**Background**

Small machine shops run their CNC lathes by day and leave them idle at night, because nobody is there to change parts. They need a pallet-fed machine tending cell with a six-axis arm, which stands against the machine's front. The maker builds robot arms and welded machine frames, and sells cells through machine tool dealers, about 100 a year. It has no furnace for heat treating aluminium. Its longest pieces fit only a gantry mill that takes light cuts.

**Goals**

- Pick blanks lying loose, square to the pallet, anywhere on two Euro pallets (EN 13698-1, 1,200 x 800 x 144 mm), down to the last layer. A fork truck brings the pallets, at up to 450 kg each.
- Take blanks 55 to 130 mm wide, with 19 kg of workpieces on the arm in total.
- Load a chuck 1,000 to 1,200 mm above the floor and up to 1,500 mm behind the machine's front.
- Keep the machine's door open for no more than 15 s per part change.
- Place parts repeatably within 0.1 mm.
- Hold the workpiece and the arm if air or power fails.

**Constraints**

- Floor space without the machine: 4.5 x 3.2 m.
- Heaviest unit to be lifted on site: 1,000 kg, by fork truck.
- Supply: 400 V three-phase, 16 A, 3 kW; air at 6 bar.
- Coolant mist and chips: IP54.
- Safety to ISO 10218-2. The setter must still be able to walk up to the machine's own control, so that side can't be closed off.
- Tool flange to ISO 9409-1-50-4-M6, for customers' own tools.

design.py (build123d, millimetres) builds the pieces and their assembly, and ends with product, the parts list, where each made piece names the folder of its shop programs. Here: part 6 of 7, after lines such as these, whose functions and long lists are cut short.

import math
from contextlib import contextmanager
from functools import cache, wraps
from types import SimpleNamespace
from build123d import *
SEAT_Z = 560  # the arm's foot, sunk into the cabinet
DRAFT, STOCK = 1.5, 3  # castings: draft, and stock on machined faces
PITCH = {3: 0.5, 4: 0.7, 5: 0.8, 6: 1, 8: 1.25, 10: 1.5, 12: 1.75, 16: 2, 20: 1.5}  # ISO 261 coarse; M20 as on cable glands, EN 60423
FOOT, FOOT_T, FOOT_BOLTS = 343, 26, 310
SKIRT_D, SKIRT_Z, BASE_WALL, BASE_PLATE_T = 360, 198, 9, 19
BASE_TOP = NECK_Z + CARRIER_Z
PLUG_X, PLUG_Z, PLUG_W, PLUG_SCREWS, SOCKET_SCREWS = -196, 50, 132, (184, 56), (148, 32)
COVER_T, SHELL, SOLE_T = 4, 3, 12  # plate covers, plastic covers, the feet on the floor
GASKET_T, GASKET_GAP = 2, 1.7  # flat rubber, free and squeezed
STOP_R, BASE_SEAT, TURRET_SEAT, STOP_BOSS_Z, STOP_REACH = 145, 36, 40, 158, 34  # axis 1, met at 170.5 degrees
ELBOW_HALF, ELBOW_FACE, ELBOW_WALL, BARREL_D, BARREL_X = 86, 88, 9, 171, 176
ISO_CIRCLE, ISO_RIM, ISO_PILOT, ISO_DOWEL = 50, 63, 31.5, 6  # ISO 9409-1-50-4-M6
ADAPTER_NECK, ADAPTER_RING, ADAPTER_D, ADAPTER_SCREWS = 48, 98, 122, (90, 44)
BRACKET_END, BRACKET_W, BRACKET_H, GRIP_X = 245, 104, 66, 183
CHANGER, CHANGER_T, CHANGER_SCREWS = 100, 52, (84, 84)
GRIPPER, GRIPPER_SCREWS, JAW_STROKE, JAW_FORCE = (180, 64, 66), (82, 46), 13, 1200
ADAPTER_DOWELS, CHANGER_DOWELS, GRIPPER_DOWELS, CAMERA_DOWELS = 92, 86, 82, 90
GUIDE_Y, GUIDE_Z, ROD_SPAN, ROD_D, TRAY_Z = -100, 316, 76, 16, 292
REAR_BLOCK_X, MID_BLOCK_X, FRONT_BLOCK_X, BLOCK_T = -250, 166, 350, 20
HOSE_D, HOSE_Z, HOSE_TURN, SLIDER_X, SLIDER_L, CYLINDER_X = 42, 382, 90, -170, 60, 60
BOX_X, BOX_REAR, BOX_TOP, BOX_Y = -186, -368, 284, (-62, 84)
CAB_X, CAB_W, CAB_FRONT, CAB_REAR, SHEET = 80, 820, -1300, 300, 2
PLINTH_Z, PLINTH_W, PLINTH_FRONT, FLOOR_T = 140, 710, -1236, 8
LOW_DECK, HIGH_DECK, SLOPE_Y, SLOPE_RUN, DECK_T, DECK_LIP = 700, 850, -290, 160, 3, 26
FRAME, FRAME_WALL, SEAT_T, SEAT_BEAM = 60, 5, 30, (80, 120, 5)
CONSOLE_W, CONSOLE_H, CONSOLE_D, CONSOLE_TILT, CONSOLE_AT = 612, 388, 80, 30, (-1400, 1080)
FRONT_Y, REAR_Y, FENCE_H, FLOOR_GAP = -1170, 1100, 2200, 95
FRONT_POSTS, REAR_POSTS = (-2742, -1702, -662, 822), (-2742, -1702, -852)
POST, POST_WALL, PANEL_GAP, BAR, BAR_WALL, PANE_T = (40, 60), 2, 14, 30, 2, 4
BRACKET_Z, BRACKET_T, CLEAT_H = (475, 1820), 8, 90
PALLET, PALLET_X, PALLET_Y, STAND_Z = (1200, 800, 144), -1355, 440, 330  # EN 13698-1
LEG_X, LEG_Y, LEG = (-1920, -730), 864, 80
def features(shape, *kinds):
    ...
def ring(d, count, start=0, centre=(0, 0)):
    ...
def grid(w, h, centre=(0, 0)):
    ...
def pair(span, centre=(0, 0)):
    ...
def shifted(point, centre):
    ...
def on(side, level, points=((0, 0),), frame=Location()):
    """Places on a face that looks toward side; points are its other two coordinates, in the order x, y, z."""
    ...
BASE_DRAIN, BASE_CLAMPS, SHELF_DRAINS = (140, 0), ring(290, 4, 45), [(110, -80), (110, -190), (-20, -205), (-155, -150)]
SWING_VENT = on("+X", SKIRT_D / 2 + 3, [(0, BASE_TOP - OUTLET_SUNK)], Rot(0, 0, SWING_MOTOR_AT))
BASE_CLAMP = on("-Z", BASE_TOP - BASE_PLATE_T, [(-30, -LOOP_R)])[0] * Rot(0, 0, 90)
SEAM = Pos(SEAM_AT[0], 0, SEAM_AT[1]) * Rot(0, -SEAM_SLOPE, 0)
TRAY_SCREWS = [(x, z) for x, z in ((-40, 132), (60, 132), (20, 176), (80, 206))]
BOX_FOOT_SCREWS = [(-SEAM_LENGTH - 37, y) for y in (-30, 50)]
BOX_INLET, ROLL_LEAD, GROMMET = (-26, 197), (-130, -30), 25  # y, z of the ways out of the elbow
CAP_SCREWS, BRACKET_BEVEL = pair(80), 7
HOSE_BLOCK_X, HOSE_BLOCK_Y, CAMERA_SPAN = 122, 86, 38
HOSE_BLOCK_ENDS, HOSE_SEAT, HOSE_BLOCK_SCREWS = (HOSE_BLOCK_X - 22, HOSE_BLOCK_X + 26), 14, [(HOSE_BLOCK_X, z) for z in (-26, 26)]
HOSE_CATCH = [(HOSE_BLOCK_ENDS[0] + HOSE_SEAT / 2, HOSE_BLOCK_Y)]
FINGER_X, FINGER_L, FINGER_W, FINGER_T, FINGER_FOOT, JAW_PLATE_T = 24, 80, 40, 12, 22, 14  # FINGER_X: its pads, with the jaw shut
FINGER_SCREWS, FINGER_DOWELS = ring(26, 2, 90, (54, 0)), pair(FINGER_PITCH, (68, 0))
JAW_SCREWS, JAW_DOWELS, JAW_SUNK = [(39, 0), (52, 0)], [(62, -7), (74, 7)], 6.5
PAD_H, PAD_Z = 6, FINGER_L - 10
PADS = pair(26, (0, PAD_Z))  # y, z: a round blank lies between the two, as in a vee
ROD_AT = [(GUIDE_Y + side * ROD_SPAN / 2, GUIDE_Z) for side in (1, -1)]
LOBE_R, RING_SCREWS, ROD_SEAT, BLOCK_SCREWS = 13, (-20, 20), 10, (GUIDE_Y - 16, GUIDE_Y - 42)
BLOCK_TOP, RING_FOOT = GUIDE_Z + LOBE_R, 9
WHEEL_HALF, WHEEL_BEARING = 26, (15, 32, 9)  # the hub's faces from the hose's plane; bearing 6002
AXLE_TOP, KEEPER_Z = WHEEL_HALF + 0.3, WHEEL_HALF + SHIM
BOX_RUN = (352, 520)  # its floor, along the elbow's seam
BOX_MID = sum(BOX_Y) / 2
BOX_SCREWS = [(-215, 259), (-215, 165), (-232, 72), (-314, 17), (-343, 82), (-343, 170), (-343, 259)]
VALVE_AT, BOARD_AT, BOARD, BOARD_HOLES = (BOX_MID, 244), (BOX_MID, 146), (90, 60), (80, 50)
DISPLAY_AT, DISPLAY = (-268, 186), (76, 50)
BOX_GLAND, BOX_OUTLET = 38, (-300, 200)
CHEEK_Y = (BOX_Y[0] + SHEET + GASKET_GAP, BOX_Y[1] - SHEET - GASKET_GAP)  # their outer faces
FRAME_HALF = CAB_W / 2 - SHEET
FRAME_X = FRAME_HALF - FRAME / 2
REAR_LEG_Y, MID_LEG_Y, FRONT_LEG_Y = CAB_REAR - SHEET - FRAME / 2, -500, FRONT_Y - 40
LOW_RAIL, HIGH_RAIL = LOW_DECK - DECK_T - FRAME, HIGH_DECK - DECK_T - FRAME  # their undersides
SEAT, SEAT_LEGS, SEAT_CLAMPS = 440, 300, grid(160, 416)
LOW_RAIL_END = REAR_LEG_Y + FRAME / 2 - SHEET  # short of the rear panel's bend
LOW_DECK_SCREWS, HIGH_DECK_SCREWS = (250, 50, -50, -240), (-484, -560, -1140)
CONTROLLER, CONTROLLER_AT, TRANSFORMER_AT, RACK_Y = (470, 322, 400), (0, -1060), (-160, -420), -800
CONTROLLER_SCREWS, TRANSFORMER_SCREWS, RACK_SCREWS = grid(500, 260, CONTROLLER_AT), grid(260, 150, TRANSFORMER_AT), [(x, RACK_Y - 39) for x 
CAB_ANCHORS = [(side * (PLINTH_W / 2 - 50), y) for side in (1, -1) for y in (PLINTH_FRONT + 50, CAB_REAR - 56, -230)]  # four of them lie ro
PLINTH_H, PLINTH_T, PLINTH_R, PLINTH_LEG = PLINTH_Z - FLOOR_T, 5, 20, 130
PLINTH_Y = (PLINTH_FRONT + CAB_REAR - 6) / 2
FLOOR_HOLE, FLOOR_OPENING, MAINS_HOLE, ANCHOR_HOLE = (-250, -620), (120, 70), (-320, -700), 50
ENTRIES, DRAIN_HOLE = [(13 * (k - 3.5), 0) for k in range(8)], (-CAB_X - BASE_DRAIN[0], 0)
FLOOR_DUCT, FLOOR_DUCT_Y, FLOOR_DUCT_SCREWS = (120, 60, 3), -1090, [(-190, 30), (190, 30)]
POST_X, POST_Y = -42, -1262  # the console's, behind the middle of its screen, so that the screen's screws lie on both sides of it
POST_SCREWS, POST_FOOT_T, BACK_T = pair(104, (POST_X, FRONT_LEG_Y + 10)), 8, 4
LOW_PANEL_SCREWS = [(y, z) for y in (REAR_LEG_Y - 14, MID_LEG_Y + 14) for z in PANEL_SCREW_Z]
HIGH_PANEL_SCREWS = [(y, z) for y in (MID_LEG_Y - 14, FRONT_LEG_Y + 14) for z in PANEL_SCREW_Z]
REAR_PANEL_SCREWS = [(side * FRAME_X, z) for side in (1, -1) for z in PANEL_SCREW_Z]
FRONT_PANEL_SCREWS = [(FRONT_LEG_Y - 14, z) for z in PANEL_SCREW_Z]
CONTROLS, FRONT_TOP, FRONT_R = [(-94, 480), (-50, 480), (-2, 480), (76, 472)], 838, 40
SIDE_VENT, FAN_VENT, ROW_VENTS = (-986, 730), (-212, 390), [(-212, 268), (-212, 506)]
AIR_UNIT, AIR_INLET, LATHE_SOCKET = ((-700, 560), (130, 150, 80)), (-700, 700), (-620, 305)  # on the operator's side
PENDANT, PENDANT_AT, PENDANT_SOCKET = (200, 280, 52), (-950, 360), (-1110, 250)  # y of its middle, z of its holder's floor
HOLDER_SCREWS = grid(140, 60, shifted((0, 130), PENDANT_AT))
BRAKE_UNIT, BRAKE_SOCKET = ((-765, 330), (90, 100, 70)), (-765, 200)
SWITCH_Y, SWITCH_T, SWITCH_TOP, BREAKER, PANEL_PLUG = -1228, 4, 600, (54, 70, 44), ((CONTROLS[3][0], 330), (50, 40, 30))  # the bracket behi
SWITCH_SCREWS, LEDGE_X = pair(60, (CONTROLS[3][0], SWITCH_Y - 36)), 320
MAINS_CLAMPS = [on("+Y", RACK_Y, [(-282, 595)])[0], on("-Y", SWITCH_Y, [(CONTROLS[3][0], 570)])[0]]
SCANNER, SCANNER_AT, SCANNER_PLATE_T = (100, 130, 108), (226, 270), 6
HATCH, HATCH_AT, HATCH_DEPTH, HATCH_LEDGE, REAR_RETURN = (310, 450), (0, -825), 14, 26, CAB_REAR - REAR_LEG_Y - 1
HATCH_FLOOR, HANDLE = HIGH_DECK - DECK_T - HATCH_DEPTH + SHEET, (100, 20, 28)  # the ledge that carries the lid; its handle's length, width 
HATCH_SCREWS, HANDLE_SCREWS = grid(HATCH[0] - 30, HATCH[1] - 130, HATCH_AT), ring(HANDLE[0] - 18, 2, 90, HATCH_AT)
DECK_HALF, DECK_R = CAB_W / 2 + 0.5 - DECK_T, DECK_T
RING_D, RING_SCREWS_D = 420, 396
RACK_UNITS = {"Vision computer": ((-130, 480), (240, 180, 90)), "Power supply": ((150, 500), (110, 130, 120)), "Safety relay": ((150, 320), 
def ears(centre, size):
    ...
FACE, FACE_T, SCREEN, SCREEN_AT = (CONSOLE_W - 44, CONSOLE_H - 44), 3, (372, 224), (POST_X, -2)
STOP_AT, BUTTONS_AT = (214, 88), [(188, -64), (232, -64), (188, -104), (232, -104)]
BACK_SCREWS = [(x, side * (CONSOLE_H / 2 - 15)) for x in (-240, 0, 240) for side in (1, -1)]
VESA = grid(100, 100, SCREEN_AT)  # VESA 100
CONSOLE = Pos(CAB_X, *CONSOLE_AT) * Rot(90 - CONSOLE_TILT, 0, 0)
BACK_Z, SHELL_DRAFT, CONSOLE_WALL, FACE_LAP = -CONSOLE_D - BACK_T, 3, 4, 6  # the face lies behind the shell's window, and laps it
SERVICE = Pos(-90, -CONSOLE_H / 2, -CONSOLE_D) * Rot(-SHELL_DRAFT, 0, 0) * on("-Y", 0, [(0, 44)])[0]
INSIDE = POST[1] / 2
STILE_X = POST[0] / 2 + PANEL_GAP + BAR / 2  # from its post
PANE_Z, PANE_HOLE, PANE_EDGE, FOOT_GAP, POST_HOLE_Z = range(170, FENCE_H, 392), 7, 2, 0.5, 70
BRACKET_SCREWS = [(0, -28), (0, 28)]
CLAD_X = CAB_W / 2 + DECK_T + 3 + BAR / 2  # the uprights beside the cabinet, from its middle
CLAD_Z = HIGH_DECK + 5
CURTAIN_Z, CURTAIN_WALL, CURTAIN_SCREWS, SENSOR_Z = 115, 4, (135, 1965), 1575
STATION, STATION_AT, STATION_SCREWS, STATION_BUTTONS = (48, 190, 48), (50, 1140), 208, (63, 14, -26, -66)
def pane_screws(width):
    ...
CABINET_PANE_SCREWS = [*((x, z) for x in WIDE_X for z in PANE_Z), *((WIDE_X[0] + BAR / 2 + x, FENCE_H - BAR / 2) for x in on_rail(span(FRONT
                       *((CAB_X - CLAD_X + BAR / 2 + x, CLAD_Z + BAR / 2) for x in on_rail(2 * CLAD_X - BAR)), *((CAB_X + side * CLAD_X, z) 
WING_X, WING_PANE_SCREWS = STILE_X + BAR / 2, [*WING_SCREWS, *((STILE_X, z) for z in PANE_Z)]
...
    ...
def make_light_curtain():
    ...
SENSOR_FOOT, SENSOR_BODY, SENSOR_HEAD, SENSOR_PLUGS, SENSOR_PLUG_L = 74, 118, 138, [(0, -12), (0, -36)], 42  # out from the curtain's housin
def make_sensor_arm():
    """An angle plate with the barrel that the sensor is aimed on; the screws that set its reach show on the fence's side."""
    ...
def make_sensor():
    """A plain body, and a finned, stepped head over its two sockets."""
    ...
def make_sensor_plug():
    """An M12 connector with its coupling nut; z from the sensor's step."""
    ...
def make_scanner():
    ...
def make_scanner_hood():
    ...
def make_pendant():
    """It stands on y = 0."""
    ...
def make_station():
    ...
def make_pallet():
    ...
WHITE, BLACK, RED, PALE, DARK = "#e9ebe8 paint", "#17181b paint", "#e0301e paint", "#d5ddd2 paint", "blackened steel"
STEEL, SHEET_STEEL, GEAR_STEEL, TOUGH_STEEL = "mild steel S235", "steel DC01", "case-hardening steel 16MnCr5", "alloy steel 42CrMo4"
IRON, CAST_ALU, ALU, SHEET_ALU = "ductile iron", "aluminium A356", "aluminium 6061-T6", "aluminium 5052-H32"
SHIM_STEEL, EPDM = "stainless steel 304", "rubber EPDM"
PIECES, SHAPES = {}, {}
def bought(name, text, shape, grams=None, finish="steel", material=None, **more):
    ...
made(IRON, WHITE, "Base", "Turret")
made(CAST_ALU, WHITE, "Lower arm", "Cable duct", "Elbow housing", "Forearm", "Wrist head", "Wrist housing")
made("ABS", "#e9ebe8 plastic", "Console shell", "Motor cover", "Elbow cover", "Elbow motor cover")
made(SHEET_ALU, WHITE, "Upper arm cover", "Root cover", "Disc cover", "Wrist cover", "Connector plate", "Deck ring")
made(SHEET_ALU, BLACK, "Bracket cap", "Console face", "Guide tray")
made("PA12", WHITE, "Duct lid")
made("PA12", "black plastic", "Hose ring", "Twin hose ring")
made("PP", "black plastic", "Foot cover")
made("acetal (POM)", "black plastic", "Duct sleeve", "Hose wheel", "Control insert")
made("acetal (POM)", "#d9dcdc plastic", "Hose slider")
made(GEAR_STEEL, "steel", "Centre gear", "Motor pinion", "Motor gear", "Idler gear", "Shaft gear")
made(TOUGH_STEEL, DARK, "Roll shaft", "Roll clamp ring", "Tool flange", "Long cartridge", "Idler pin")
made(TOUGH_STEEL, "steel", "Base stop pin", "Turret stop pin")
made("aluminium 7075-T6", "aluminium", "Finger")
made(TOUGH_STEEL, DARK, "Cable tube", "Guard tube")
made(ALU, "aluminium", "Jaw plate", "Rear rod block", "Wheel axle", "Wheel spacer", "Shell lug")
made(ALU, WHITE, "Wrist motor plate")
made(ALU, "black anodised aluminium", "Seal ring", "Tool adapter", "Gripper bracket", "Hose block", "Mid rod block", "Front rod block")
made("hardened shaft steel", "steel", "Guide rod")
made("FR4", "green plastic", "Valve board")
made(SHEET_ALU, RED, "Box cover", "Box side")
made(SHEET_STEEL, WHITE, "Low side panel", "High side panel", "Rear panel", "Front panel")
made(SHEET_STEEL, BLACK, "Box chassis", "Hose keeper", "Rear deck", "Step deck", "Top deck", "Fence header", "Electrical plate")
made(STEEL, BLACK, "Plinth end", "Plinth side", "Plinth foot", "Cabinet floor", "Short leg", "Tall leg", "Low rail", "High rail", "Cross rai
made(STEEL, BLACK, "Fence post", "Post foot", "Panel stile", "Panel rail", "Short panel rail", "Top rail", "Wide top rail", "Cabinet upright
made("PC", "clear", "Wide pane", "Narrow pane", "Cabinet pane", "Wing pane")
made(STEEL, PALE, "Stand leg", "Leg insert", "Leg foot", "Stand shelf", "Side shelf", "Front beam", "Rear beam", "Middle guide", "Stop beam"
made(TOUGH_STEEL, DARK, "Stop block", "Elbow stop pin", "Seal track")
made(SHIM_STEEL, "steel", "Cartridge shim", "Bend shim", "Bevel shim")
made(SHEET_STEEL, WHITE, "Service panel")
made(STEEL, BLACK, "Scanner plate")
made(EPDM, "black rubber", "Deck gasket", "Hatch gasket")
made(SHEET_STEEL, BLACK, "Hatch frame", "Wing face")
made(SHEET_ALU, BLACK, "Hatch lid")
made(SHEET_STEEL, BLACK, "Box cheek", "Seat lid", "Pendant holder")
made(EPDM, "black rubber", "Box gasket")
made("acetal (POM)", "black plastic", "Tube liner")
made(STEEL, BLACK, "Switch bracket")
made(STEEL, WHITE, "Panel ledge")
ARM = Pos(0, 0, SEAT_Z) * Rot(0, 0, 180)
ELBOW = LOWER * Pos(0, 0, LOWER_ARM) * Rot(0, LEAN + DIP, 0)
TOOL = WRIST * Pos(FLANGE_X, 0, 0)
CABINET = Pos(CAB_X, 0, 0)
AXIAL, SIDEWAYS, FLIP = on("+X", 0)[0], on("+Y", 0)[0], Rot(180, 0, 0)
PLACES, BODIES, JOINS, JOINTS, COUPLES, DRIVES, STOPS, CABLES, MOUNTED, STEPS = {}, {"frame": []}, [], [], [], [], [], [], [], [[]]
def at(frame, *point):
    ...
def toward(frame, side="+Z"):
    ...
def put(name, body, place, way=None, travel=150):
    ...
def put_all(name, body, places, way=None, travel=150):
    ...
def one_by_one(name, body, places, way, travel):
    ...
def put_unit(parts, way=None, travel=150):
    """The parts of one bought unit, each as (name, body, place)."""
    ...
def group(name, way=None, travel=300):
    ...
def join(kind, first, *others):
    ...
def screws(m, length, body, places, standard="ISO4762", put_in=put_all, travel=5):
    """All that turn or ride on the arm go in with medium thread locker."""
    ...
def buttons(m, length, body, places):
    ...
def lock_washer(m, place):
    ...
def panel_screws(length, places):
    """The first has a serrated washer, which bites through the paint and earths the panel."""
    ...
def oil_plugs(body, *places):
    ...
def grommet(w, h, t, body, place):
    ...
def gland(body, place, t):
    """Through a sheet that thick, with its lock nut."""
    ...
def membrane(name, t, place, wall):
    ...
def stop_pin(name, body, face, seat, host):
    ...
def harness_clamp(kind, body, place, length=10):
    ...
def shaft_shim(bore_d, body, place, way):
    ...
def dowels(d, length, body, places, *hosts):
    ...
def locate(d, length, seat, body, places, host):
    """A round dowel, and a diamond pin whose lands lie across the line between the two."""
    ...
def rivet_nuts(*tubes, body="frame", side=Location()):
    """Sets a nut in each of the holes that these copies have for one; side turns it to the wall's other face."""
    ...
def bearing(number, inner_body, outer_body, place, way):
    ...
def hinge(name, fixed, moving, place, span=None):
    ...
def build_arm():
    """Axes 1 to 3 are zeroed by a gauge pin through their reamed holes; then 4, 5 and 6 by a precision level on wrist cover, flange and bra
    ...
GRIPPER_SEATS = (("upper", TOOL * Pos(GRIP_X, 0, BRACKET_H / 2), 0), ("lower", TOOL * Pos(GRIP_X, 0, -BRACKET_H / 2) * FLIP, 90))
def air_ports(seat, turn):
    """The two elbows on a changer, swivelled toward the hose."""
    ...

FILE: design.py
def build_tool():
    ahead, along = toward(TOOL, "+X"), TOOL * AXIAL
    dowels(6, 12, "flange", [along * Pos(ISO_CIRCLE / 2, 0, -6)], "Tool flange-1")
    with group("gripper bracket", ahead):
        bracket = put("Gripper bracket", "flange", TOOL)
        locate(5, 16, 8, "flange", on("-X", ADAPTER_RING + 8, pair(ADAPTER_DOWELS), TOOL), bracket)
        put("Tool adapter", "flange", along, toward(TOOL, "-X"))
        screws(6, 30, "flange", on("-Z", ADAPTER_NECK + 32, grid(*ADAPTER_SCREWS), along))
    screws(6, 20, "flange", on("+Z", 12, ring(ISO_CIRCLE, 4, 45), along))
    put("Bracket cap", "flange", TOOL, ahead)
    buttons(4, 10, "flange", on("+X", BRACKET_END + SHEET, CAP_SCREWS, TOOL))
    put("Hose block", "flange", TOOL, toward(TOOL, "+Y"))
    screws(6, 20, "flange", on("+Y", BRACKET_W / 2 + 10, HOSE_BLOCK_SCREWS, TOOL))
    for side, level in (("+Z", 35), ("-Z", -35)):
        buttons(5, 16, "flange", on(side, level, HOSE_CATCH, TOOL))
    locate(4, 12, 6, "flange", on("-Y", 6 - BRACKET_W / 2, pair(CAMERA_DOWELS, (GRIP_X, 0)), TOOL), bracket)
    put(bought("Camera", "3D stereo camera 24 V 5 W, Ethernet", make_camera, 230, "dark grey paint"), "flange", on("-Y", -BRACKET_W / 2, [(GRIP_X, 0)], TOOL)[0], toward(TOOL, "-Y"))
    screws(4, 20, "flange", on("-Y", -BRACKET_W / 2 - 12, pair(CAMERA_SPAN, (GRIP_X, 0)), TOOL))
    changer, gripper = "manual change system size 100 with air and signal feed-through", f"parallel gripper 180 x 64 x 66 with a double-acting pneumatic cylinder, {2 * JAW_FORCE} N at 6 bar, with pressure-holding valve and jaw sensors"
    for label, face, turn in GRIPPER_SEATS:
        seat = face * Rot(0, 0, turn)
        out, foot, halves = toward(seat), seat * Pos(0, 0, CHANGER_T), [Rot(0, 0, a) for a in (0, 180)]
        dowels(5, 16, "flange", on("+Z", -8, ring(CHANGER_DOWELS, 2, 90), face), bracket)
        _, holder, *_ = put_unit([(bought("Changer", changer, make_changer, 240, "black anodised aluminium"), "flange", seat), (bought("Changer plate", changer, make_changer_plate, 180, "black anodised aluminium"), "flange", seat),
                                  *((bought("Changer lever", changer, make_changer_lever, 25, "#d99a4e paint"), "flange", seat * h) for h in halves)], out)
        screws(6, 16, "flange", on("+Z", 6, grid(*CHANGER_SCREWS), seat))
        for port in air_ports(seat, turn):
            put(bought("Air fitting", "push-in swivel elbow M5 for tube 4", make_air_fitting, 5, "chrome"), "flange", port, toward(port), 15)
        locate(5, 16, 8, "flange", on("+Z", -8, pair(GRIPPER_DOWELS), foot), holder)
        jaws = [f"{label} jaw {k}" for k in (1, 2)]
        with group("gripper", out):
            body, *bases = put_unit([(bought("Gripper body", gripper, make_gripper_body, 1750, "#8c8566 paint"), "flange", foot), *((bought("Base jaw", gripper, make_base_jaw, 225), jaw, foot * h) for jaw, h in zip(jaws, halves)),
                                     *((bought("Jaw sensor", gripper, make_jaw_sensor, 10, "black plastic"), "flange", foot * h) for h in halves)])
            for half in halves:
                screws(3, 8, "flange", on("+X", WAIST + 3, SENSOR_SCREWS, foot * half))
        screws(6, 30, "flange", on("+Z", 20, grid(*GRIPPER_SCREWS), foot))
        for jaw, base, half in zip(jaws, bases, halves):
            top = foot * half * Pos(0, 0, GRIPPER[2] + 2)
            deck = top * Pos(0, 0, JAW_PLATE_T)
            with group("jaw plate", out, 30):
                locate(4, 12, 6, jaw, on("-Z", 6, JAW_DOWELS, top), put("Jaw plate", jaw, top))
            screws(6, 20, jaw, on("+Z", -JAW_SUNK, JAW_SCREWS, deck))
            with group("finger", out, 30):
                locate(4, 12, 6, jaw, on("-Z", 6, FINGER_DOWELS, deck), put("Finger", jaw, deck))
                pads = on("-X", FINGER_X + PAD_H, PADS, deck)
                put_all(bought("Gripper pad", "serrated gripper insert 10 x 6, hardened tool steel, hexagon 11, stud M6 x 10", make_gripper_pad, finish=DARK, material="tool steel O1"), jaw, pads, toward(pads[0]), 15)
            screws(6, 35, jaw, on("+Z", FINGER_FOOT, FINGER_SCREWS, deck))
            JOINTS.append({"name": jaw, "type": "slide", "on": "flange", "moves": jaw, "at": at(top, 50, 0, -16), "axis": toward(top, "+X"), "range": [0, JAW_STROKE]})
            STOPS.extend({"joint": jaw, "at": end, "between": [base, body]} for end in (0, JAW_STROKE))
            DRIVES.append({"joint": jaw, "by": [body, base], "rated": JAW_FORCE, "peak": JAW_FORCE, "speed": 130})


def build_dress_pack():
    up, ahead, back, near, far = (toward(ELBOW, side) for side in ("+Z", "+X", "-X", "+Y", "-Y"))
    box = ELBOW * SEAM
    with group("valve box", toward(box)):
        chassis = put("Box chassis", "elbow", ELBOW)
        cheeks = [put("Box cheek", "elbow", ELBOW * Pos(0, y, 0), way, 30) for y, way in ((CHEEK_Y[0] + SHEET, far), (CHEEK_Y[1], near))]
        join("weld", chassis, *cheeks)
        rivet_nuts(chassis, cheeks[1], body="elbow")
        rivet_nuts(cheeks[0], body="elbow", side=Pos(0, 0, -SHEET) * FLIP)
        membrane("Box grommet", SHEET, on("+X", BOX_X, [BOX_INLET], ELBOW)[0], chassis)
        put(bought("Valve block", "two 5/3 solenoid valves 24 V 1 W on a manifold", lambda: make_eared(72, 50, 60, 4), 380, "grey plastic"), "elbow", on("-X", BOX_X - SHEET, [VALVE_AT], ELBOW)[0], back)
        screws(4, 12, "elbow", on("-X", BOX_X - SHEET - 3, grid(90, 0, VALVE_AT)[::2], ELBOW))
        facet = on("-X", -BOX_RUN[1], [(BOX_MID + 30, BOX_GLAND + 2 * SHEET)], box)[0]
        spare = gland("elbow", facet, SHEET)  # a spare way in
        join("press", put(bought("Gland plug", "blanking plug 12 for a cable gland M20", make_gland_plug, None, "white plastic", "TPE"), "elbow", facet, toward(facet), 30), spare)
    buttons(6, 10, "elbow", on("+Z", SHEET, BOX_FOOT_SCREWS, box))
    put_all(bought("Board spacer", "hexagon spacer M3 x 10, male and female", make_spacer, 2, "brass"), "elbow", on("-X", BOX_X - SHEET, grid(*BOARD_HOLES, BOARD_AT), ELBOW), back, 12)
    put("Valve board", "elbow", on("-X", BOX_X - SHEET - 10, [BOARD_AT], ELBOW)[0], back, 60)
    screws(3, 6, "elbow", on("-X", BOX_X - SHEET - 11.6, grid(*BOARD_HOLES, BOARD_AT), ELBOW))
    loop = bought("Box seal", "clip-on EPDM edge seal with a bulb of 8, for sheet of 2, vulcanised into a frame", make_box_seal, 60, "black rubber", EPDM)
    join("clamp", put(loop, "elbow", ELBOW), chassis)
    STEPS[-1][-1]["in_place"] = "opened"
    put("Box gasket", "elbow", ELBOW * Pos(0, CHEEK_Y[0], 0), far, 30)
    put("Box gasket", "elbow", ELBOW * Pos(0, CHEEK_Y[1] + GASKET_T, 0), near, 30)
    with group("box cover", near, 200):
        cover, window = put("Box cover", "elbow", ELBOW), on("+Y", BOX_Y[1], [DISPLAY_AT], ELBOW)[0]
        text = "electronic pressure regulator 24 V 3 W, 0 to 9 bar, with panel clip"
        regulator, glass = put_unit([(bought("Regulator", text, make_display, 350, "black plastic"), "elbow", window), (bought("Regulator display", text, lambda: make_slab(DISPLAY[0] - 8, DISPLAY[1] - 12, 1, 1), 5, "#dfe9ff plastic"), "elbow", window * Pos(0, 0, 3))], near)
        join("press", regulator, cover)
        join("glue", glass, regulator)
    with group("box side", far):
        put("Box side", "elbow", ELBOW)
        outlet = on("-Y", BOX_Y[0], [BOX_OUTLET], ELBOW)[0]
        put(bought("Hose fitting", "conduit fitting size 42 with locking clip, M40 x 1.5", make_hose_fitting, 25, "black plastic"), "elbow", outlet, toward(outlet), 20)
        put(bought("Fitting nut", "lock nut M40 x 1.5", lambda: make_gland_nut(40), 8, "black plastic"), "elbow", outlet * Pos(0, 0, -SHEET) * FLIP, near, 20)
    for side, y in zip(("-Y", "+Y"), BOX_Y):
        buttons(4, 12, "elbow", on(side, y, BOX_SCREWS, ELBOW))
    along, middle = ELBOW * on("+X", 0, [(GUIDE_Y, GUIDE_Z)])[0], ELBOW * Pos(SLIDER_X, 0, 0)
    with group("hose guide", toward(ELBOW, "-Y")):
        put("Mid rod block", "elbow", ELBOW * Pos(MID_BLOCK_X, 0, 0))
        put_all("Guide rod", "elbow", on("+X", REAR_BLOCK_X + BLOCK_T / 2 - ROD_SEAT, ROD_AT, ELBOW), back, 500)
        spring = "gas spring 8/20, stroke 240, 60 N"
        barrel, rod = put_unit([(bought("Gas spring barrel", spring, make_spring_barrel, 200), "elbow", along), (bought("Gas spring rod", spring, make_spring_rod, 100, "chrome"), "hose slider", along)], ahead, 400)
        slider = put("Hose slider", "hose slider", middle, back, 150)
        put("Rear rod block", "elbow", ELBOW * Pos(REAR_BLOCK_X, 0, 0), back)
        screws(6, 20, "elbow", on("-X", REAR_BLOCK_X - BLOCK_T / 2, ROD_AT, ELBOW))
        put("Front rod block", "elbow", ELBOW * Pos(FRONT_BLOCK_X, 0, 0), ahead)
        screws(6, 20, "elbow", on("+X", FRONT_BLOCK_X + BLOCK_T / 2, ROD_AT, ELBOW))
        screws(8, 30, "elbow", on("+X", FRONT_BLOCK_X + BLOCK_T / 2, [(GUIDE_Y, GUIDE_Z)], ELBOW))
        put("Guide tray", "elbow", ELBOW, toward(ELBOW, "-Z"))
        buttons(6, 12, "elbow", on("-Z", TRAY_Z - 4, [(x, y) for x in (REAR_BLOCK_X, MID_BLOCK_X) for y in BLOCK_SCREWS], ELBOW))
        for name, x in (("Twin hose ring", MID_BLOCK_X), ("Hose ring", FRONT_BLOCK_X)):
            foot = ELBOW * Pos(x, GUIDE_Y, BLOCK_TOP)
            put(name, "elbow", foot, up)
            screws(5, 16, "elbow", on("+Z", RING_FOOT, [(0, y) for y in RING_SCREWS], foot))
        grip = bought("Hose grip", "rubber gripping sleeve for corrugated conduit size 42", make_hose_grip, 16, "black rubber", "rubber NBR")
        join("press", put(grip, "elbow", on("+X", MID_BLOCK_X, [(GUIDE_Y - HOSE_TURN, HOSE_Z)], ELBOW)[0], ahead, 50), "Twin hose ring-1")
        hub = middle * Pos(0, GUIDE_Y, HOSE_Z)
        put("Wheel axle", "hose slider", hub, up)
        with group("hose wheel", up, 90):
            wheel = put("Hose wheel", "hose wheel", hub)
            lower = bearing(6002, "hose slider", "hose wheel", hub * Pos(0, 0, -WHEEL_HALF), toward(hub, "-Z"))
            put("Wheel spacer", "hose slider", hub, up, 60)
            upper = bearing(6002, "hose slider", "hose wheel", hub * Pos(0, 0, WHEEL_HALF - WHEEL_BEARING[2]), up)
            join("press", wheel, lower[1], upper[1])
        shaft_shim(WHEEL_BEARING[0], "hose slider", hub * Pos(0, 0, WHEEL_HALF), up)
        put(bought("Hose", "corrugated conduit PA12, size 42", make_hose, 300, "black plastic", "PA12"), "hose slider", ELBOW, back, 700)
        put("Hose keeper", "hose slider", hub, up)
        screws(8, 100, "hose slider", [hub * Pos(0, 0, KEEPER_Z + SHEET)])
    screws(8, 16, "elbow", on("-Y", -ELBOW_HALF - 4, TRAY_SCREWS, ELBOW))
    JOINTS.append({"name": "hose slider", "type": "slide", "on": "elbow", "moves": "hose slider", "at": at(along, 0, 0, SLIDER_X), "axis": ahead, "range": [SLIDER_BACK, SLIDER_FORTH], "holds_by": [rod, barrel]})
    hinge("hose wheel", "hose slider", "hose wheel", hub)
    STOPS.extend([{"joint": "hose slider", "at": SLIDER_BACK, "between": [slider, "Rear rod block-1"]}, {"joint": "hose slider", "at": SLIDER_FORTH, "between": [slider, barrel]}])


def anchors(m, places):
    MOUNTED.extend(one_by_one(bought(f"Anchor M{m}", f"floor anchor M{m} with nut and washer", lambda: make_anchor(m, SOLE_T), None, "zinc steel", STEEL), "frame", places, [0, 0, 1], 160))


def push_button(colour, place, t):
    control(f"{colour.title()} button", f"push button 22 mm, {colour}, 24 V 2 A", "push", f"{colour} plastic", place, t)


def seam_strip(x0, x1, y, level, *decks):
    strip = bought(f"Seam strip {x1 - x0:.0f}", f"self-adhesive EPDM T-profile 10 x 4.5, {x1 - x0:.0f} long", lambda: make_seam_strip(x1 - x0), None, "black rubber", EPDM)
    join("glue", put(strip, "frame", CABINET * Pos(x0, y, level), [0, 0, 1], 20), *decks)


def pane_fixings(places):
    put_all(bought("Pane screw", "flanged button screw M5 x 12, flange 11.8", make_pane_screw, finish=DARK, material=STEEL), "frame", places, toward(places[0]), 17)


def control(name, text, style, finish, place, t, legend=None):
    """A panel control through t of sheet, with its ring nut."""
    if legend:
        put(bought(f"{legend.title()} stop plate", f"{legend} legend plate for a stop button", lambda: make_stop_plate(legend == "round"), 3, "yellow plastic"), "frame", place, toward(place), 20)
    put(bought(name, text, lambda: make_button(style), 60, finish), "frame", place * Pos(0, 0, bool(legend)), toward(place), 50)
    put(bought("Ring nut", "ring nut M22 x 1.5", make_ring_nut, 4, "black plastic"), "frame", place * Pos(0, 0, -t) * FLIP, toward(place, "-Z"), 45)


MAINS_EARTH = CABINET * Pos(190, CAB_FRONT + 28, PLINTH_Z) * Rot(0, 0, 180)
PANEL_EARTH, PLATE_EARTH = (CABINET * Pos(220, y, z) * Rot(-90, 0, 0) for y, z in ((CAB_FRONT + SHEET, 260), (RACK_Y, 220)))
FLOOR_EARTHS = [CABINET * Pos(220, y + 28, PLINTH_Z) for y in (CAB_FRONT, RACK_Y)]  # one for each of these


def earth_point(place, sheet):
    """A welded stud, kept free of paint, with lock washer, lug and nut."""
    out = toward(place)
    join("weld", put(bought("Earth stud", "earthing weld stud M6 x 12 with a flange of 16", make_weld_stud, material=STEEL), "frame", place, out, 20), sheet)
    lock_washer(6, place * Pos(0, 0, STUD_FOOT))
    put(bought("Earth lug", "ring cable lug DIN 46234 6-6, tinned", make_lug, material="copper"), "frame", place * Pos(0, 0, STUD_FOOT + LOCK_T), out, 20)
    put(bought("Nut M6", "ISO4032 M6", make_nut), "frame", place * Pos(0, 0, STUD_FOOT + LOCK_T + LUG_T), out, 20)


def build_frame():
    """One weldment, MIG fillets."""
    up, down, sides = [0, 0, 1], [0, 0, -1], (1, -1)
    floor = put("Cabinet floor", "frame", CABINET)
    ends = put_all("Plinth end", "frame", [CABINET * Pos(0, PLINTH_FRONT, 0), CABINET * Pos(0, CAB_REAR - 6, 0) * Rot(0, 0, 180)], down)
    skirts = put_all("Plinth side", "frame", [CABINET * Pos(s * (PLINTH_W - PLINTH_T) / 2, PLINTH_Y, 0) for s in sides], down)
    feet = put_all("Plinth foot", "frame", [CABINET * Pos(*p, 0) * Rot(0, 0, a) for p, a in zip(CAB_ANCHORS, (90, 180, 180, 0, 270, 0))], down)
    join("weld", floor, *ends, *skirts)
    for k in (0, 1):
        join("weld", ends[k], *feet[k::3])
        join("weld", skirts[k], feet[3 * k + 2])
    MOUNTED.extend(feet)
    beams = put_all("Seat beam", "frame", on("+X", -PLINTH_W / 2, [(s * SEAT_LEGS / 2, PLINTH_Z + SEAT_BEAM[1] / 2) for s in (-1, 1)], CABINET), up)
    seat_legs = put_all("Seat leg", "frame", on("+Z", PLINTH_Z + SEAT_BEAM[1], grid(SEAT_LEGS, SEAT_LEGS)), up)
    for k in (0, 1):
        join("weld", beams[k], *seat_legs[k::2])
    join("weld", put("Arm seat", "frame", Pos(0, 0, SEAT_Z), up), *seat_legs)
    short = put_all("Short leg", "frame", [CABINET * Pos(s * FRAME_X, REAR_LEG_Y, PLINTH_Z) for s in sides], up)
    tall = put_all("Tall leg", "frame", [CABINET * Pos(s * FRAME_X, y, PLINTH_Z) for y in (MID_LEG_Y, FRONT_LEG_Y) for s in sides], up)
    join("weld", floor, *beams, *short, *tall)
    lying = Rot(90, 0, 0)
    low = put_all("Low rail", "frame", [CABINET * Pos(s * FRAME_X, LOW_RAIL_END, LOW_RAIL + FRAME / 2) * lying for s in sides], up, 300)
    high = put_all("High rail", "frame", [CABINET * Pos(s * FRAME_X, MID_LEG_Y + FRAME / 2, HIGH_RAIL + FRAME / 2) * lying for s in sides], up)
    cross = put_all("Cross rail", "frame", on("+X", FRAME / 2 - FRAME_X, [(REAR_LEG_Y, LOW_RAIL + FRAME / 2), (MID_LEG_Y - FRAME, HIGH_RAIL + FRAME / 2)], CABINET), up, 300)
    cross.append(put("Console rail", "frame", on("+X", FRAME / 2 - FRAME_X, [(FRONT_LEG_Y, HIGH_RAIL + FRAME / 2)], CABINET)[0], up, 300))
    rivet_nuts(cross[-1])
    for k in (0, 1):
        join("weld", low[k], short[k], tall[k], cross[0])
        join("weld", high[k], tall[k], tall[k + 2], *cross[1:])


def build_console():
    out, back = toward(CONSOLE), toward(CONSOLE, "-Z")
    with group("console post"):
        foot = put("Console foot", "frame", CABINET * Pos(0, 0, HIGH_DECK))
        post = put("Console post", "frame", CABINET * Pos(POST_X, POST_Y, HIGH_DECK + POST_FOOT_T) * Rot(0, 0, 90), [0, 0, 1])
        join("weld", post, foot, put("Console back", "frame", CONSOLE, out))
    put(bought("Touch screen", "panel PC 17 inch 24 V 40 W, VESA 100", make_panel_pc, 3600, "#55606e paint"), "frame", CONSOLE * Pos(*SCREEN_AT, 0), out)
    buttons(4, 10, "frame", on("-Z", BACK_Z, VESA, CONSOLE))
    with group("console front", out):
        shell = put("Console shell", "frame", CONSOLE)
        join("glue", put("Console face", "frame", CONSOLE, back), shell)
        join("glue", shell, *put_all("Shell lug", "frame", [CONSOLE * Pos(x, y, -CONSOLE_D) * Rot(0, 0, 180 * (y < 0)) for x, y in BACK_SCREWS], back, 30))
        control("Service socket", "USB panel socket 22 mm with cap", "socket", "black plastic", CONSOLE * SERVICE, CONSOLE_WALL)
        control("Stop button", STOP_BUTTON, "stop", "red plastic", CONSOLE * Pos(*STOP_AT, 0), FACE_T, "square")
        for colour, spot in zip(("green", "red", "black", "blue"), BUTTONS_AT):
            push_button(colour, CONSOLE * Pos(*spot, 0), FACE_T)
    screws(5, 12, "frame", on("-Z", BACK_Z, BACK_SCREWS, CONSOLE))


STOP_BUTTON = "emergency stop button 22 mm, two opening contacts, 24 V 2 A"


def build_cabinet():
    up, sides = [0, 0, 1], ((1, "+X"), (-1, "-X"))
    with group("cabinet frame"):
        build_frame()
    anchors(16, on("+Z", 0, CAB_ANCHORS, CABINET))
    put_all(bought("Floor cap", f"blind grommet for a hole of {ANCHOR_HOLE} in a wall of {FLOOR_T}", lambda: make_grommet(ANCHOR_HOLE, ANCHOR_HOLE, FLOOR_T, ()), None, "black rubber", EPDM), "frame", on("+Z", PLINTH_Z, CAB_ANCHORS, CABINET), up, 20)
    with group("floor duct", [-1, 0, 0]):
        rivet_nuts(put("Floor duct", "frame", CABINET * Pos(-(PLINTH_W + FLOOR_DUCT[0]) / 2, FLOOR_DUCT_Y, FLOOR_DUCT[1] / 2) * SIDEWAYS))
    screws(6, 16, "frame", on("+X", PLINTH_T - PLINTH_W / 2, FLOOR_DUCT_SCREWS, CABINET * Pos(0, PLINTH_Y, 0)))
    for name, text, centre, size, spots, grams, finish in (("Robot controller", "robot controller 200 V 5 kVA with six-axis servo amplifier, safety board, contactors and braking resistor", CONTROLLER_AT, CONTROLLER, (500, 260), 45000, "light grey paint"),
                                                           ("Transformer", "three-phase transformer 400 V to 200 V 5 kVA with fuses", TRANSFORMER_AT, (230, 190, 300), (260, 150), 52000, "dark grey paint")):
        put(bought(name, text, lambda size=size, spots=spots: make_unit(*size, tuple(grid(*spots)), 8, 4), grams, finish), "frame", CABINET * Pos(*centre, PLINTH_Z), up if centre == TRANSFORMER_AT else [0, -1, 0], 760)
        screws(8, 12, "frame", on("+Z", PLINTH_Z + 4, grid(*spots, centre), CABINET))
    put(bought("Cable entry", "membrane cable entry plate 120 x 70, IP65", lambda: make_grommet(*FLOOR_OPENING, FLOOR_T, tuple((*p, 5) for p in ENTRIES)), None, "black rubber", EPDM), "frame", on("+Z", PLINTH_Z, [FLOOR_HOLE], CABINET)[0], up, 20)
    for place in (MAINS_EARTH, *FLOOR_EARTHS):
        earth_point(place, "Cabinet floor-1")
    put_all(bought("Gland", "cable gland M20", make_gland, 15, "white plastic"), "frame", on("+Z", PLINTH_Z, [MAINS_HOLE, DRAIN_HOLE], CABINET), up, 20)
    ratings = {"Vision computer": ("industrial PC 24 V 120 W", 4200), "Power supply": ("power supply 400 V to 24 V 20 A", 1900), "Safety relay": ("safety controller 24 V, PL d, two channels", 500), "Network switch": ("Ethernet switch 24 V 5 W", 400),
               "Machine interface": ("machine interface 24 V 5 W, 8 isolated inputs, 8 relay outputs and two safety contacts each way", 600), "Circuit protector": ("electronic circuit protector 24 V, eight channels of 1 to 10 A", 200)}
    with group("electrical plate", up, 760):
        rack = put("Electrical plate", "frame", CABINET)
        earth_point(PLATE_EARTH, rack)
        rivet_nuts(rack)
        for name, (centre, size) in RACK_UNITS.items():
            put(bought(name, ratings[name][0], lambda size=size: make_eared(*size), ratings[name][1], "grey paint"), "frame", on("+Y", RACK_Y, [centre], CABINET)[0], [0, 1, 0])
            screws(5, 12, "frame", on("+Y", RACK_Y + 3, ears(centre, size), CABINET))
        harness_clamp("Mains", "frame", CABINET * MAINS_CLAMPS[0], 14)
    screws(8, 12, "frame", on("+Z", PLINTH_Z + DECK_T, RACK_SCREWS, CABINET))
    with group("switch bracket", [0, -1, 0]):
        put("Switch bracket", "frame", CABINET)
        breaker = bought("Circuit breaker", "main switch and circuit breaker, three poles, 400 V 16 A, with shrouded terminals, earth terminal and door-coupling shaft", make_breaker, 280, "grey plastic")
        plug = bought("Panel plug", "keyed plug and socket, 16 poles, 24 V 2 A", lambda: make_eared(*PANEL_PLUG[1], 4), 90, "grey plastic")
        for name, centre, size in ((breaker, CONTROLS[3], BREAKER), (plug, *PANEL_PLUG)):
            put(name, "frame", on("-Y", SWITCH_Y, [centre], CABINET)[0], [0, -1, 0])
            buttons(4, 8, "frame", on("-Y", SWITCH_Y - 3, ears(centre, size), CABINET))
        harness_clamp("Mains", "frame", CABINET * MAINS_CLAMPS[1], 8)
    screws(8, 12, "frame", on("+Z", PLINTH_Z + SWITCH_T, SWITCH_SCREWS, CABINET))
    dowels(12, 28, "frame", on("+Z", SEAT_Z - 16, [(30 - FOOT_BOLTS / 2, side * FOOT_BOLTS / 2) for side in (1, -1)]), "Arm seat-1")
    with group("base", up):
        stop_pin("Base stop pin", "frame", ARM * Pos(-STOP_R, 0, BASE_TOP), BASE_SEAT, put("Base", "frame", ARM))
        oil_plugs("frame", *on("+Z", BASE_TOP + STOCK, BASE_CLAMPS, ARM))
        put(bought("Grease plug", "flush hexagon socket screw plug M12, coated with thread sealant", lambda: make_oil_plug(12), finish=DARK, material=STEEL), "frame", ARM * SWING_VENT[0], toward(ARM * SWING_VENT[0]), 20)
        put(bought("Drain nipple", "hose nipple M12 for a hose of 9, with thread sealant", make_hose_nipple, None, "brass", "brass C360"), "frame", on("-Z", BASE_TOP - BASE_PLATE_T, [BASE_DRAIN], ARM)[0], [0, 0, -1], 20)
        harness_clamp("Base", "frame", ARM * BASE_CLAMP)
        rear, panel = toward(ARM, "-X"), on("-X", PLUG_X - COVER_T, [(0, PLUG_Z)], ARM)[0]
        put("Connector plate", "frame", ARM, rear)
        buttons(6, 14, "frame", on("+Z", 0, grid(*PLUG_SCREWS), panel))
        put(bought("Base socket", "keyed modular connector of eight modules: 12 poles 40 A, 54 poles 10 A, Ethernet and air, with encoder batteries 6 V", make_base_socket, 1000, "grey paint"), "frame", panel, rear)
        buttons(4, 8, "frame", on("+Z", 3, grid(*SOCKET_SCREWS), panel))
    put_all(bought("Washer M16", "ISO7089 M16", lambda: make_ring(17, 30, 3)), "frame", on("+Z", FOOT_T, grid(FOOT_BOLTS, FOOT_BOLTS), ARM), up, 200)
    screws(16, 55, "frame", on("+Z", FOOT_T + 3, grid(FOOT_BOLTS, FOOT_BOLTS), ARM), "ISO4017")
    for name, spots, level, way in (("Step deck", [(s * FRAME_X, y) for s, _ in sides for y in LOW_DECK_SCREWS[2:]], LOW_DECK, up), ("Rear deck", [(s * FRAME_X, y) for s, _ in sides for y in LOW_DECK_SCREWS[:2]], LOW_DECK, up)):
        with group("deck", way):
            rivet_nuts(put(name, "frame", CABINET))
        panel_screws(10, on("+Z", level, spots, CABINET))
    for x0, x1 in ((-DECK_HALF + 0.5, -CAB_X - RING_D / 2), (RING_D / 2 - CAB_X, DECK_HALF - 0.5)):
        seam_strip(x0, x1, 0, LOW_DECK, "Step deck-1", "Rear deck-1")
    put("Deck gasket", "frame", Pos(0, 0, LOW_DECK), up)
    put("Deck ring", "frame", Pos(0, 0, LOW_DECK + GASKET_GAP), up)
    buttons(5, 16, "frame", on("+Z", LOW_DECK + GASKET_GAP + 6, ring(RING_SCREWS_D, 4, 45)))


def filter_mat(name, w, h, place, panel):
    mat = bought(name, f"filter mat {w} x {h} x 8 with an adhesive rim", lambda: make_ring(0, w, 8) if w == h else make_slab(w, h, 8), 5, "dark grey felt", "felt")
    join("glue", put(mat, "frame", place, toward(place), 20), panel)

def build_ventilation(panel):
    """The fan blows in through the front; the air leaves by the other four vents."""
    inside, back = lambda points, lift=0: on("+Y", CAB_FRONT + SHEET + lift, points, CABINET), [0, 1, 0]
    studs = grid(*FAN_STUDS, FAN_VENT)
    join("weld", panel, *put_all(bought("Fan stud", "weld stud M6 x 12 with a flange of 16", make_weld_stud, material=STEEL), "frame", inside(studs), back, 20))
    put(bought("Filter fan", "filter fan 24 V 20 W, 160 m3/h, with mat and guard", make_fan, 450, "black plastic"), "frame", inside([FAN_VENT], STUD_FOOT)[0], back, 20)
    put_all(bought("Nut M6", "ISO4032 M6", make_nut), "frame", inside(studs, STUD_FOOT + 3), back, 20)
    for place in inside(ROW_VENTS):
        filter_mat("Filter mat", 144, 46, place, panel)


def build_services(panel):
    """The air unit, whose valve is locked off and whose bowl is drained from outside, the pendant's holder, the brake release, and their sockets."""
    outside = lambda points, lift=0: on("+X", CAB_W / 2 + lift, points, CABINET)
    rivet_nuts(panel)
    put(bought("Air unit", "filter regulator G1/4 with lockable dump valve and pressure switch", lambda: make_eared(*AIR_UNIT[1]), 1300, "grey paint"), "frame", outside([AIR_UNIT[0]])[0], [1, 0, 0])
    screws(5, 12, "frame", outside(ears(*AIR_UNIT), 3))
    control("Air bulkhead", "push-in bulkhead union M22 for a tube of 8", "socket", "chrome", outside([AIR_INLET])[0], SHEET)
    control("Lathe socket", "keyed round panel socket 22 mm, 26 poles, 24 V 2 A, IP65", "socket", "black plastic", outside([LATHE_SOCKET])[0], SHEET)
    control("Pendant socket", "keyed round panel socket 22 mm, 19 poles with Ethernet, 24 V 2 A, IP65", "socket", "black plastic", outside([PENDANT_SOCKET])[0], SHEET)
    control("Brake socket", "keyed round panel socket 22 mm, 12 poles, 24 V 2 A, IP65", "socket", "black plastic", outside([BRAKE_SOCKET])[0], SHEET)
    release = "brake release unit with its own 24 V battery, axis selector and hold-to-run button, IP54"
    put(bought("Brake release", release, lambda: make_eared(*BRAKE_UNIT[1]), 1100, "yellow plastic"), "frame", outside([BRAKE_UNIT[0]])[0], [1, 0, 0])
    screws(5, 12, "frame", outside(ears(*BRAKE_UNIT), 3))
    put("Pendant holder", "frame", CABINET, [1, 0, 0])
    buttons(5, 10, "frame", outside(HOLDER_SCREWS, SHEET))


def build_scanner():
    """Watches the open side at 300 above the floor: its outer field slows the arm, and its inner one, from the wing to the lathe, stops it."""
    text, level = "safety laser scanner type 3, 24 V 7 W, 275 degrees, protective field 5.5 m", CAB_W / 2 + SCANNER_PLATE_T
    face = on("+X", level, [SCANNER_AT], CABINET)[0]
    put("Scanner plate", "frame", CABINET, [1, 0, 0])
    panel_screws(14, on("+X", level, LOW_PANEL_SCREWS[:2], CABINET))
    put_unit([(bought("Scanner", text, make_scanner, 1000, "yellow plastic"), "frame", face), (bought("Scanner hood", text, make_scanner_hood, 150, "black plastic"), "frame", face)], [1, 0, 0])
    buttons(5, 8, "frame", on("+Z", 3, ears((0, 0), SCANNER), face))


def close_cabinet():
    sides = ((1, "+X"), (-1, "-X"))
    with group("top deck", [0, 0, 1]):
        deck, frame = put("Top deck", "frame", CABINET), put("Hatch frame", "frame", CABINET, [0, 0, -1])
        join("weld", deck, frame)
        rivet_nuts(frame)
        put("Hatch gasket", "frame", CABINET, [0, 0, 1], 30)
        lid = HATCH_FLOOR + GASKET_GAP
        with group("hatch lid", [0, 0, 1], 60):
            put("Hatch lid", "frame", CABINET)
            put(bought("Handle", "bridge handle 100, glass-filled polyamide, two M5 bushes", make_handle, 30, "black plastic", "PA6-GF30"), "frame", CABINET * Pos(*HATCH_AT, lid + DECK_T), [0, 0, 1], 30)
            buttons(5, 10, "frame", on("-Z", lid, HANDLE_SCREWS, CABINET))
        buttons(5, 16, "frame", on("+Z", lid + DECK_T, HATCH_SCREWS, CABINET))
    panel_screws(10, on("+Z", HIGH_DECK, [(s * FRAME_X, y) for s, _ in sides for y in HIGH_DECK_SCREWS[::-1]], CABINET))
    seam_strip(-DECK_HALF, DECK_HALF, MID_LEG_Y - 0.5, HIGH_DECK, "Step deck-1", "Top deck-1")
    with group("console", [0, 0, 1]):
        build_console()
    screws(8, 25, "frame", on("+Z", HIGH_DECK + POST_FOOT_T, POST_SCREWS, CABINET))
    for s, side in sides:
        for name, spots in (("Low side panel", LOW_PANEL_SCREWS), ("Service panel" if s > 0 else "High side panel", HIGH_PANEL_SCREWS)):
            with group("side panel"):
                panel = put(name, "frame", CABINET * Pos(s * (CAB_W - SHEET) / 2, 0, 0))
                if spots is HIGH_PANEL_SCREWS:
                    filter_mat("Round filter mat", 112, 112, on("-X" if s > 0 else "+X", s * FRAME_HALF, [SIDE_VENT], CABINET)[0], panel)
                if name == "Service panel":
                    build_services(panel)
            STEPS[-1][-1]["path"] = [[0, 0, -22], [s * 200, 0, 0]]
            panel_screws(8, on(side, s * CAB_W / 2, spots[2:] if s > 0 and spots is LOW_PANEL_SCREWS else spots, CABINET))
    pendant = bought("Teach pendant", "teach pendant 24 V 10 W with three-position enabling switch, emergency stop and a lead of 10 m, IP54", make_pendant, 1300, "dark grey plastic")
    join("rests", put(pendant, "frame", on("+X", CAB_W / 2 + SHEET + 3, [PENDANT_AT], CABINET)[0], [0, 0, 1], 200), "Pendant holder-1")
    build_scanner()
    put("Rear panel", "frame", CABINET)
    STEPS[-1][-1]["path"] = [[0, 0, -22], [0, 200, 0]]
    panel_screws(8, on("+Y", CAB_REAR, REAR_PANEL_SCREWS, CABINET))
    with group("front panel", [0, -1, 0]):
        panel = put("Front panel", "frame", CABINET)
        join("clamp", put(bought("Front seal", "clip-on EPDM edge seal with a bulb of 10, for sheet of 2", make_front_seal, 60, "black rubber", EPDM), "frame", CABINET, [0, 0, 1], 30), panel)
        join("weld", panel, *put_all("Panel ledge", "frame", [CABINET * Pos(s * LEDGE_X, CAB_FRONT + SHEET, PLINTH_Z) for s, _ in sides], [0, 1, 0], 20))
        earth_point(PANEL_EARTH, panel)
        build_ventilation(panel)
        put("Control insert", "frame", CABINET, [0, -1, 0])
        mode, start, stop, main = on("-Y", CAB_FRONT - SHEET, CONTROLS, CABINET)
        control("Mode switch", "key switch 22 mm, three positions, 24 V 2 A", "key", "chrome", mode, 2 * SHEET)
        push_button("green", start, 2 * SHEET)
        control("Stop button", STOP_BUTTON, "stop", "red plastic", stop, 2 * SHEET, "round")
        control("Main switch", "lockable door-coupling rotary handle of a main switch, 22 mm; it lets go of its shaft only when off", "main", "black plastic", main, 2 * SHEET)
    for s, side in sides:
        buttons(5, 8, "frame", on(side, s * CAB_W / 2, FRONT_PANEL_SCREWS, CABINET))


def build_panel(row, x0, x1, top, bottom, pane):
    """A welded frame between two posts, with its pane; x runs along the row."""
    y, start, out = INSIDE - BAR / 2, x0 + STILE_X + BAR / 2, toward(row, "-Y")
    stiles = put_all("Panel stile", "frame", [row * Pos(x, y, FLOOR_GAP) for x in (x0 + STILE_X, x1 - STILE_X)])
    rail = lambda name, x, z: put(name, "frame", on("+X", x, [(y, z)], row)[0], out)
    head = rail(top, start, FENCE_H - (35 if "op rail" in top else BAR / 2))
    join("weld", head, *stiles)
    if bottom:
        sill = rail(bottom, start, FLOOR_GAP + BAR / 2)
        join("weld", sill, *stiles)
        rivet_nuts(*stiles, head, sill)
        put(pane, "frame", row * Pos(x0 + STILE_X, 0, 0), toward(row, "+Y"))
        pane_fixings(on("+Y", INSIDE + PANE_T, pane_screws(x1 - x0 - 2 * STILE_X), row * Pos(x0 + STILE_X, 0, 0)))
        return
    kicks = [rail("Kick rail", x, FLOOR_GAP + 50) for x in (start, CAB_X + CLAD_X + BAR / 2)]
    uprights = put_all("Cabinet upright", "frame", [row * Pos(CAB_X + s * CLAD_X, y, FLOOR_GAP) for s in (-1, 1)], out)
    crossbar = rail("Cabinet crossbar", CAB_X - CLAD_X + BAR / 2, CLAD_Z + BAR / 2)
    join("weld", crossbar, *uprights)
    for kick, stile, upright in zip(kicks, stiles, uprights):
        join("weld", kick, stile, upright)
    join("weld", put("Fence header", "frame", row, out), head, stiles[1])
    rivet_nuts(head, crossbar, *stiles, *uprights)
    put("Cabinet pane", "frame", row, toward(row, "+Y"))
    pane_fixings(on("+Y", INSIDE + PANE_T, CABINET_PANE_SCREWS, row))


STATION_FLANK = on("-X", FRONT_POSTS[0] + STILE_X - 30, [shifted(STATION_AT, (FRONT_Y + INSIDE + BRACKET_T, 0))])[0] * Rot(0, 0, 180)


def build_station(flank):
    """At the loading opening: stop, start, request to enter, and the light curtain's reset."""
    with group("station", toward(flank)):
        put(bought("Station", "slim enclosure for four 22 mm controls, IP65", make_station, 140, "black plastic"), "frame", flank)
        stop, *others = on("+Z", STATION[2], [(0, y) for y in STATION_BUTTONS], flank)
        control("Stop button", STOP_BUTTON, "stop", "red plastic", stop, SHELL)
        for colour, place in zip(("green", "red", "blue"), others):
            push_button(colour, place, SHELL)
    buttons(4, 8, "frame", on("+Z", 3, ring(STATION_SCREWS, 2, 90), flank))


def build_fence():
    up, face = [0, 0, 1], INSIDE + BRACKET_T
    front, rear = Pos(0, FRONT_Y, 0), Pos(0, REAR_Y, 0) * Rot(0, 0, 180)
    rear_posts = [-x for x in reversed(REAR_POSTS)]
    plain = ("Panel rail", "Wide pane")
    for row, posts, panels in ((front, FRONT_POSTS, [("Top rail", *plain)] * 2), (rear, rear_posts, [("Short panel rail", "Short panel rail", "Narrow pane"), ("Panel rail", *plain)])):
        inward, outward, tubes = toward(row, "+Y"), toward(row, "-Y"), []
        for x in posts:
            with group("post", outward):
                foot = put("Post foot", "frame", row * Pos(x, 0, 0))
                tubes.append(put("Fence post", "frame", row * Pos(x, 0, SOLE_T), up))
                join("weld", tubes[-1], foot)
                rivet_nuts(tubes[-1])
            MOUNTED.append(foot)
            anchors(10, on("+Z", 0, [(x, -56), (x, 56)], row))
            join("rests", put("Foot cover", "frame", row * Pos(x, 0, 0), up, FENCE_H + 20), foot)
        for k, (x, tube) in enumerate(zip(posts, tubes)):
            head = row * Pos(x, 0, FENCE_H - 2)
            if row is front and k == 0:
                cap = put(bought("Tower foot", "foot of a signal tower 24 V, on a tube plug", lambda: make_post_cap(52), 90, "black plastic"), "frame", head, up)
                for n, colour in enumerate(("blue", "green", "orange", "red")):
                    put(bought(f"{colour.title()} tier", f"LED tier of a signal tower, {colour}, 24 V 1 W", lambda n=n: make_tier(n == 3), 25, f"{colour} plastic"), "frame", head * Pos(0, 0, 54 + 32 * n), up, 20)
            elif row is front and k == 3:
                cap = put(bought("Beacon foot", "foot of a beacon, on a tube plug", lambda: make_post_cap(8), 30, "black plastic"), "frame", head, up)
                put(bought("Beacon", "amber LED beacon 24 V 3 W", make_beacon, 120, "#f5b65a plastic"), "frame", head * Pos(0, 0, 10), up, 20)
            else:
                cap = put(bought("Post cap", "ribbed plug for a tube 40 x 60 x 2", make_post_cap, 12, "black plastic", "LDPE"), "frame", head, up)
            join("press", cap, tube)
            if row is front and k in (0, 3):
                grommet(16, 16, POST_WALL, "frame", on("+Y", INSIDE, [(x, POST_HOLE_Z)], row)[0])
        entrance = posts[0] + STILE_X if row is front else posts[-1] - STILE_X  # the stile at the loading opening

        def brackets(*ks):
            for k in ks:
                first, last = k == 0, k == len(posts) - 1 and row is rear
                put_all("End bracket" if first or last else "Double bracket", "frame", [row * Pos(posts[k], 0, z) * Rot(0, 180 * last, 0) for z in BRACKET_Z], inward, 40)
                buttons(5, 20, "frame", on("+Y", face, [(posts[k], z + dz) for z in BRACKET_Z for _, dz in BRACKET_SCREWS], row))

        def stile_screws(x0, x1):
            buttons(5, 20, "frame", on("+Y", face, [(x, z) for x in (x0 + STILE_X, x1 - STILE_X) if x != entrance for z in BRACKET_Z], row))

        if row is front:  # its last panel is lowered over the cabinet before its brackets go on
            with group("panel", up, FENCE_H):
                build_panel(row, *posts[2:], "Wide top rail", None, None)
            brackets(2, 3)
            stile_screws(*posts[2:])
        brackets(*range(2 if row is front else 3))
        for x0, x1, sizes in zip(posts, posts[1:], panels):
            with group("panel", outward, FENCE_H):
                build_panel(row, x0, x1, *sizes)
            stile_screws(x0, x1)
        put("Curtain housing", "frame", row * Pos(entrance, face, 0), inward)
        buttons(5, 25, "frame", on("+Y", face + CURTAIN_WALL, [(entrance, z) for z in BRACKET_Z], row))
        put(bought("Light curtain", "safety light curtain type 4, 24 V 6 W, 1800 high", make_light_curtain, 2600, "black paint"), "frame", on("+Y", face + CURTAIN_WALL, [(entrance, sum(CURTAIN_SCREWS) / 2)], row)[0], inward)
        buttons(4, 8, "frame", on("+Y", face + CURTAIN_WALL + 3, [(entrance, z) for z in CURTAIN_SCREWS], row))
        text, flank = "safety radar sensor 24 V 3 W with two safety outputs, on its arm", on("+X" if row is front else "-X", entrance + (30 if row is front else -30), [(face + 70, SENSOR_Z)], row)[0]
        put_unit([(bought("Sensor arm", text, make_sensor_arm, 370, "black paint"), "frame", flank), (bought("Sensor", text, make_sensor, 300, "yellow plastic"), "frame", flank),
                  *((bought("Sensor plug", text, make_sensor_plug, 12, "black plastic"), "frame", p) for p in on("+Z", SENSOR_HEAD - 4, SENSOR_PLUGS, flank))], [1, 0, 0])
        feet = buttons(4, 8, "frame", on("+Z", 3, [(0, -36), (0, 36)], flank))
        STEPS[-1][-1] = {"put": feet, "path": [list(Vector(toward(flank, side)) * far) for side, far in (("+Z", 10), ("+X", 200))]}  # in from the side, under the sensor
    build_station(STATION_FLANK)
    wing = front * Pos(FRONT_POSTS[-1], 0, 0)
    with group("wing", [0, -1, 0]):
        stile, bow = put("Panel stile", "frame", wing * Pos(STILE_X, INSIDE - BAR / 2, FLOOR_GAP)), put("Wing bow", "frame", wing, [1, 0, 0])
        join("weld", bow, stile, put("Wing face", "frame", wing, [0, -1, 0]))
        rivet_nuts(stile, bow)
        put("Wing pane", "frame", wing, [0, 1, 0])
        pane_fixings(on("+Y", INSIDE + PANE_T, WING_PANE_SCREWS, wing))
    buttons(5, 20, "frame", on("+Y", face, [(STILE_X, z) for z in BRACKET_Z], wing))


WORKPIECES = [(-1590, -520, 20), (-1560, -330, -50), (-1410, -470, 25), (-1200, -540, 0)]  # x, y, turn


def build_stand():
    up, rows = [0, 0, 1], (-LEG_Y, 0, LEG_Y)
    spots = [(x, y) for y in rows for x in LEG_X]
    soles = [Pos(x - 2, y, 0) * Rot(0, 0, (-90 if y > 0 else 90) * (x == LEG_X[0])) for x, y in spots]  # each is turned so that no rail lies over its anchor
    with group("stand", up):
        legs = put_all("Stand leg", "frame", on("+Z", LEG_BOTTOM, spots))
        front, rear = put_all("Side shelf", "frame", [Pos(0, s * BEAM_Y, STAND_Z - SHELF_T / 2) * Rot(90 + 90 * s, 0, 0) for s in (-1, 1)], up)
        shelves = [front, put("Stand shelf", "frame", Location(), up), rear]
        rails = put_all("Stand rail", "frame", on("+X", LEG_X[0] + LEG / 2, [(y, RAIL_Z) for y in rows]), [0, 0, -1], 300)
        ties = put_all("Stand tie", "frame", on("+Y", LEG / 2 - LEG_Y, [(LEG_X[1], RAIL_Z)]) + on("+Y", LEG / 2, [(LEG_X[1], RAIL_Z)]), [0, 0, -1], 300)
        guides = [put("Front beam", "frame", Location(), [0, -1, 0]), put("Middle guide", "frame", Pos(PALLET_X, 0, STAND_Z), up), put("Rear beam", "frame", Location(), [0, 1, 0])]
        beam = put("Stop beam", "frame", on("+Y", -STOP_BEAM_L / 2, [(BEAM_END + STOP_BEAM[0] / 2, STAND_Z + STOP_BEAM[1] / 2)])[0], up)
        for k in range(3):
            join("weld", shelves[k], *legs[2 * k : 2 * k + 2], guides[k], beam)
            join("weld", rails[k], *legs[2 * k : 2 * k + 2])
        for k in range(2):
            join("weld", ties[k], legs[2 * k + 1], legs[2 * k + 3])
        for (x, y), sole in zip(spots, soles):
            with group("leg insert", [0, 0, -1]):
                MOUNTED.append(put("Leg foot", "frame", sole))
                insert = put("Leg insert", "frame", Pos(x - 2, y, SOLE_T), up)
                join("weld", insert, MOUNTED[-1])
                rivet_nuts(insert)
            screws(8, 20, "frame", on("-X", x - LEG / 2, [(y, z) for z in LEG_BOLTS]))
    anchors(10, [sole * Pos(SOLE_ANCHOR, 0, 0) for sole in soles])
    for k, y in enumerate((-PALLET_Y, PALLET_Y)):
        pallet = put(bought("Pallet", "Euro pallet EN 13698-1", make_pallet, 24000, "pine", "pine", prop=True), "frame", Pos(PALLET_X, y, STAND_Z), up)
        join("rests", pallet, *shelves[k : k + 2])
        layer = put(bought("Layer pad", "corrugated board 1160 x 780 x 4", lambda: make_slab(1160, 780, 4), 500, "#e3c39d paint", "card", prop=True), "frame", Pos(PALLET_X, y, STAND_Z + PALLET[2]), up)
        join("rests", layer, pallet)
    blanks = put_all(bought("Workpiece", "sawn aluminium blank 55 x 170 x 25", lambda: make_slab(55, 170, 25, 2), 630, "aluminium", ALU, prop=True), "frame", [Pos(x, y, STAND_Z + PALLET[2] + 4) * Rot(0, 0, a) for x, y, a in WORKPIECES], up)
    for blank in blanks:
        join("rests", blank, "Layer pad-1")


def threads(shape):
    """The threads of a bought part, in its own coordinates."""
    holes = [{"male": False, "d": f.m, "pitch": PITCH[f.m], "from": at(p), "to": at(p, 0, 0, -f.holds)} for f in features(shape, "tap") for p in f.places]
    return holes + [{"male": f.male, "d": f.m, "pitch": f.pitch, "from": [0, 0, f.z0], "to": [0, 0, f.z1]} for f in features(shape, "stud")]


def lay_out():
    build_cabinet()
    build_arm()
    build_tool()
    build_dress_pack()
    close_cabinet()
    build_stand()
    build_fence()
    for name, entry in PIECES.items():
        if "bought" in entry and threads(SHAPES[name]()):
            entry["threads"] = threads(SHAPES[name]())


def copies(name):
    return [place * SHAPES[name]() for place in PLACES[name]]


# ================================================================ cables
def way(body, frame, *points):
    return [(body, Vector(at(frame, *p))) for p in points]
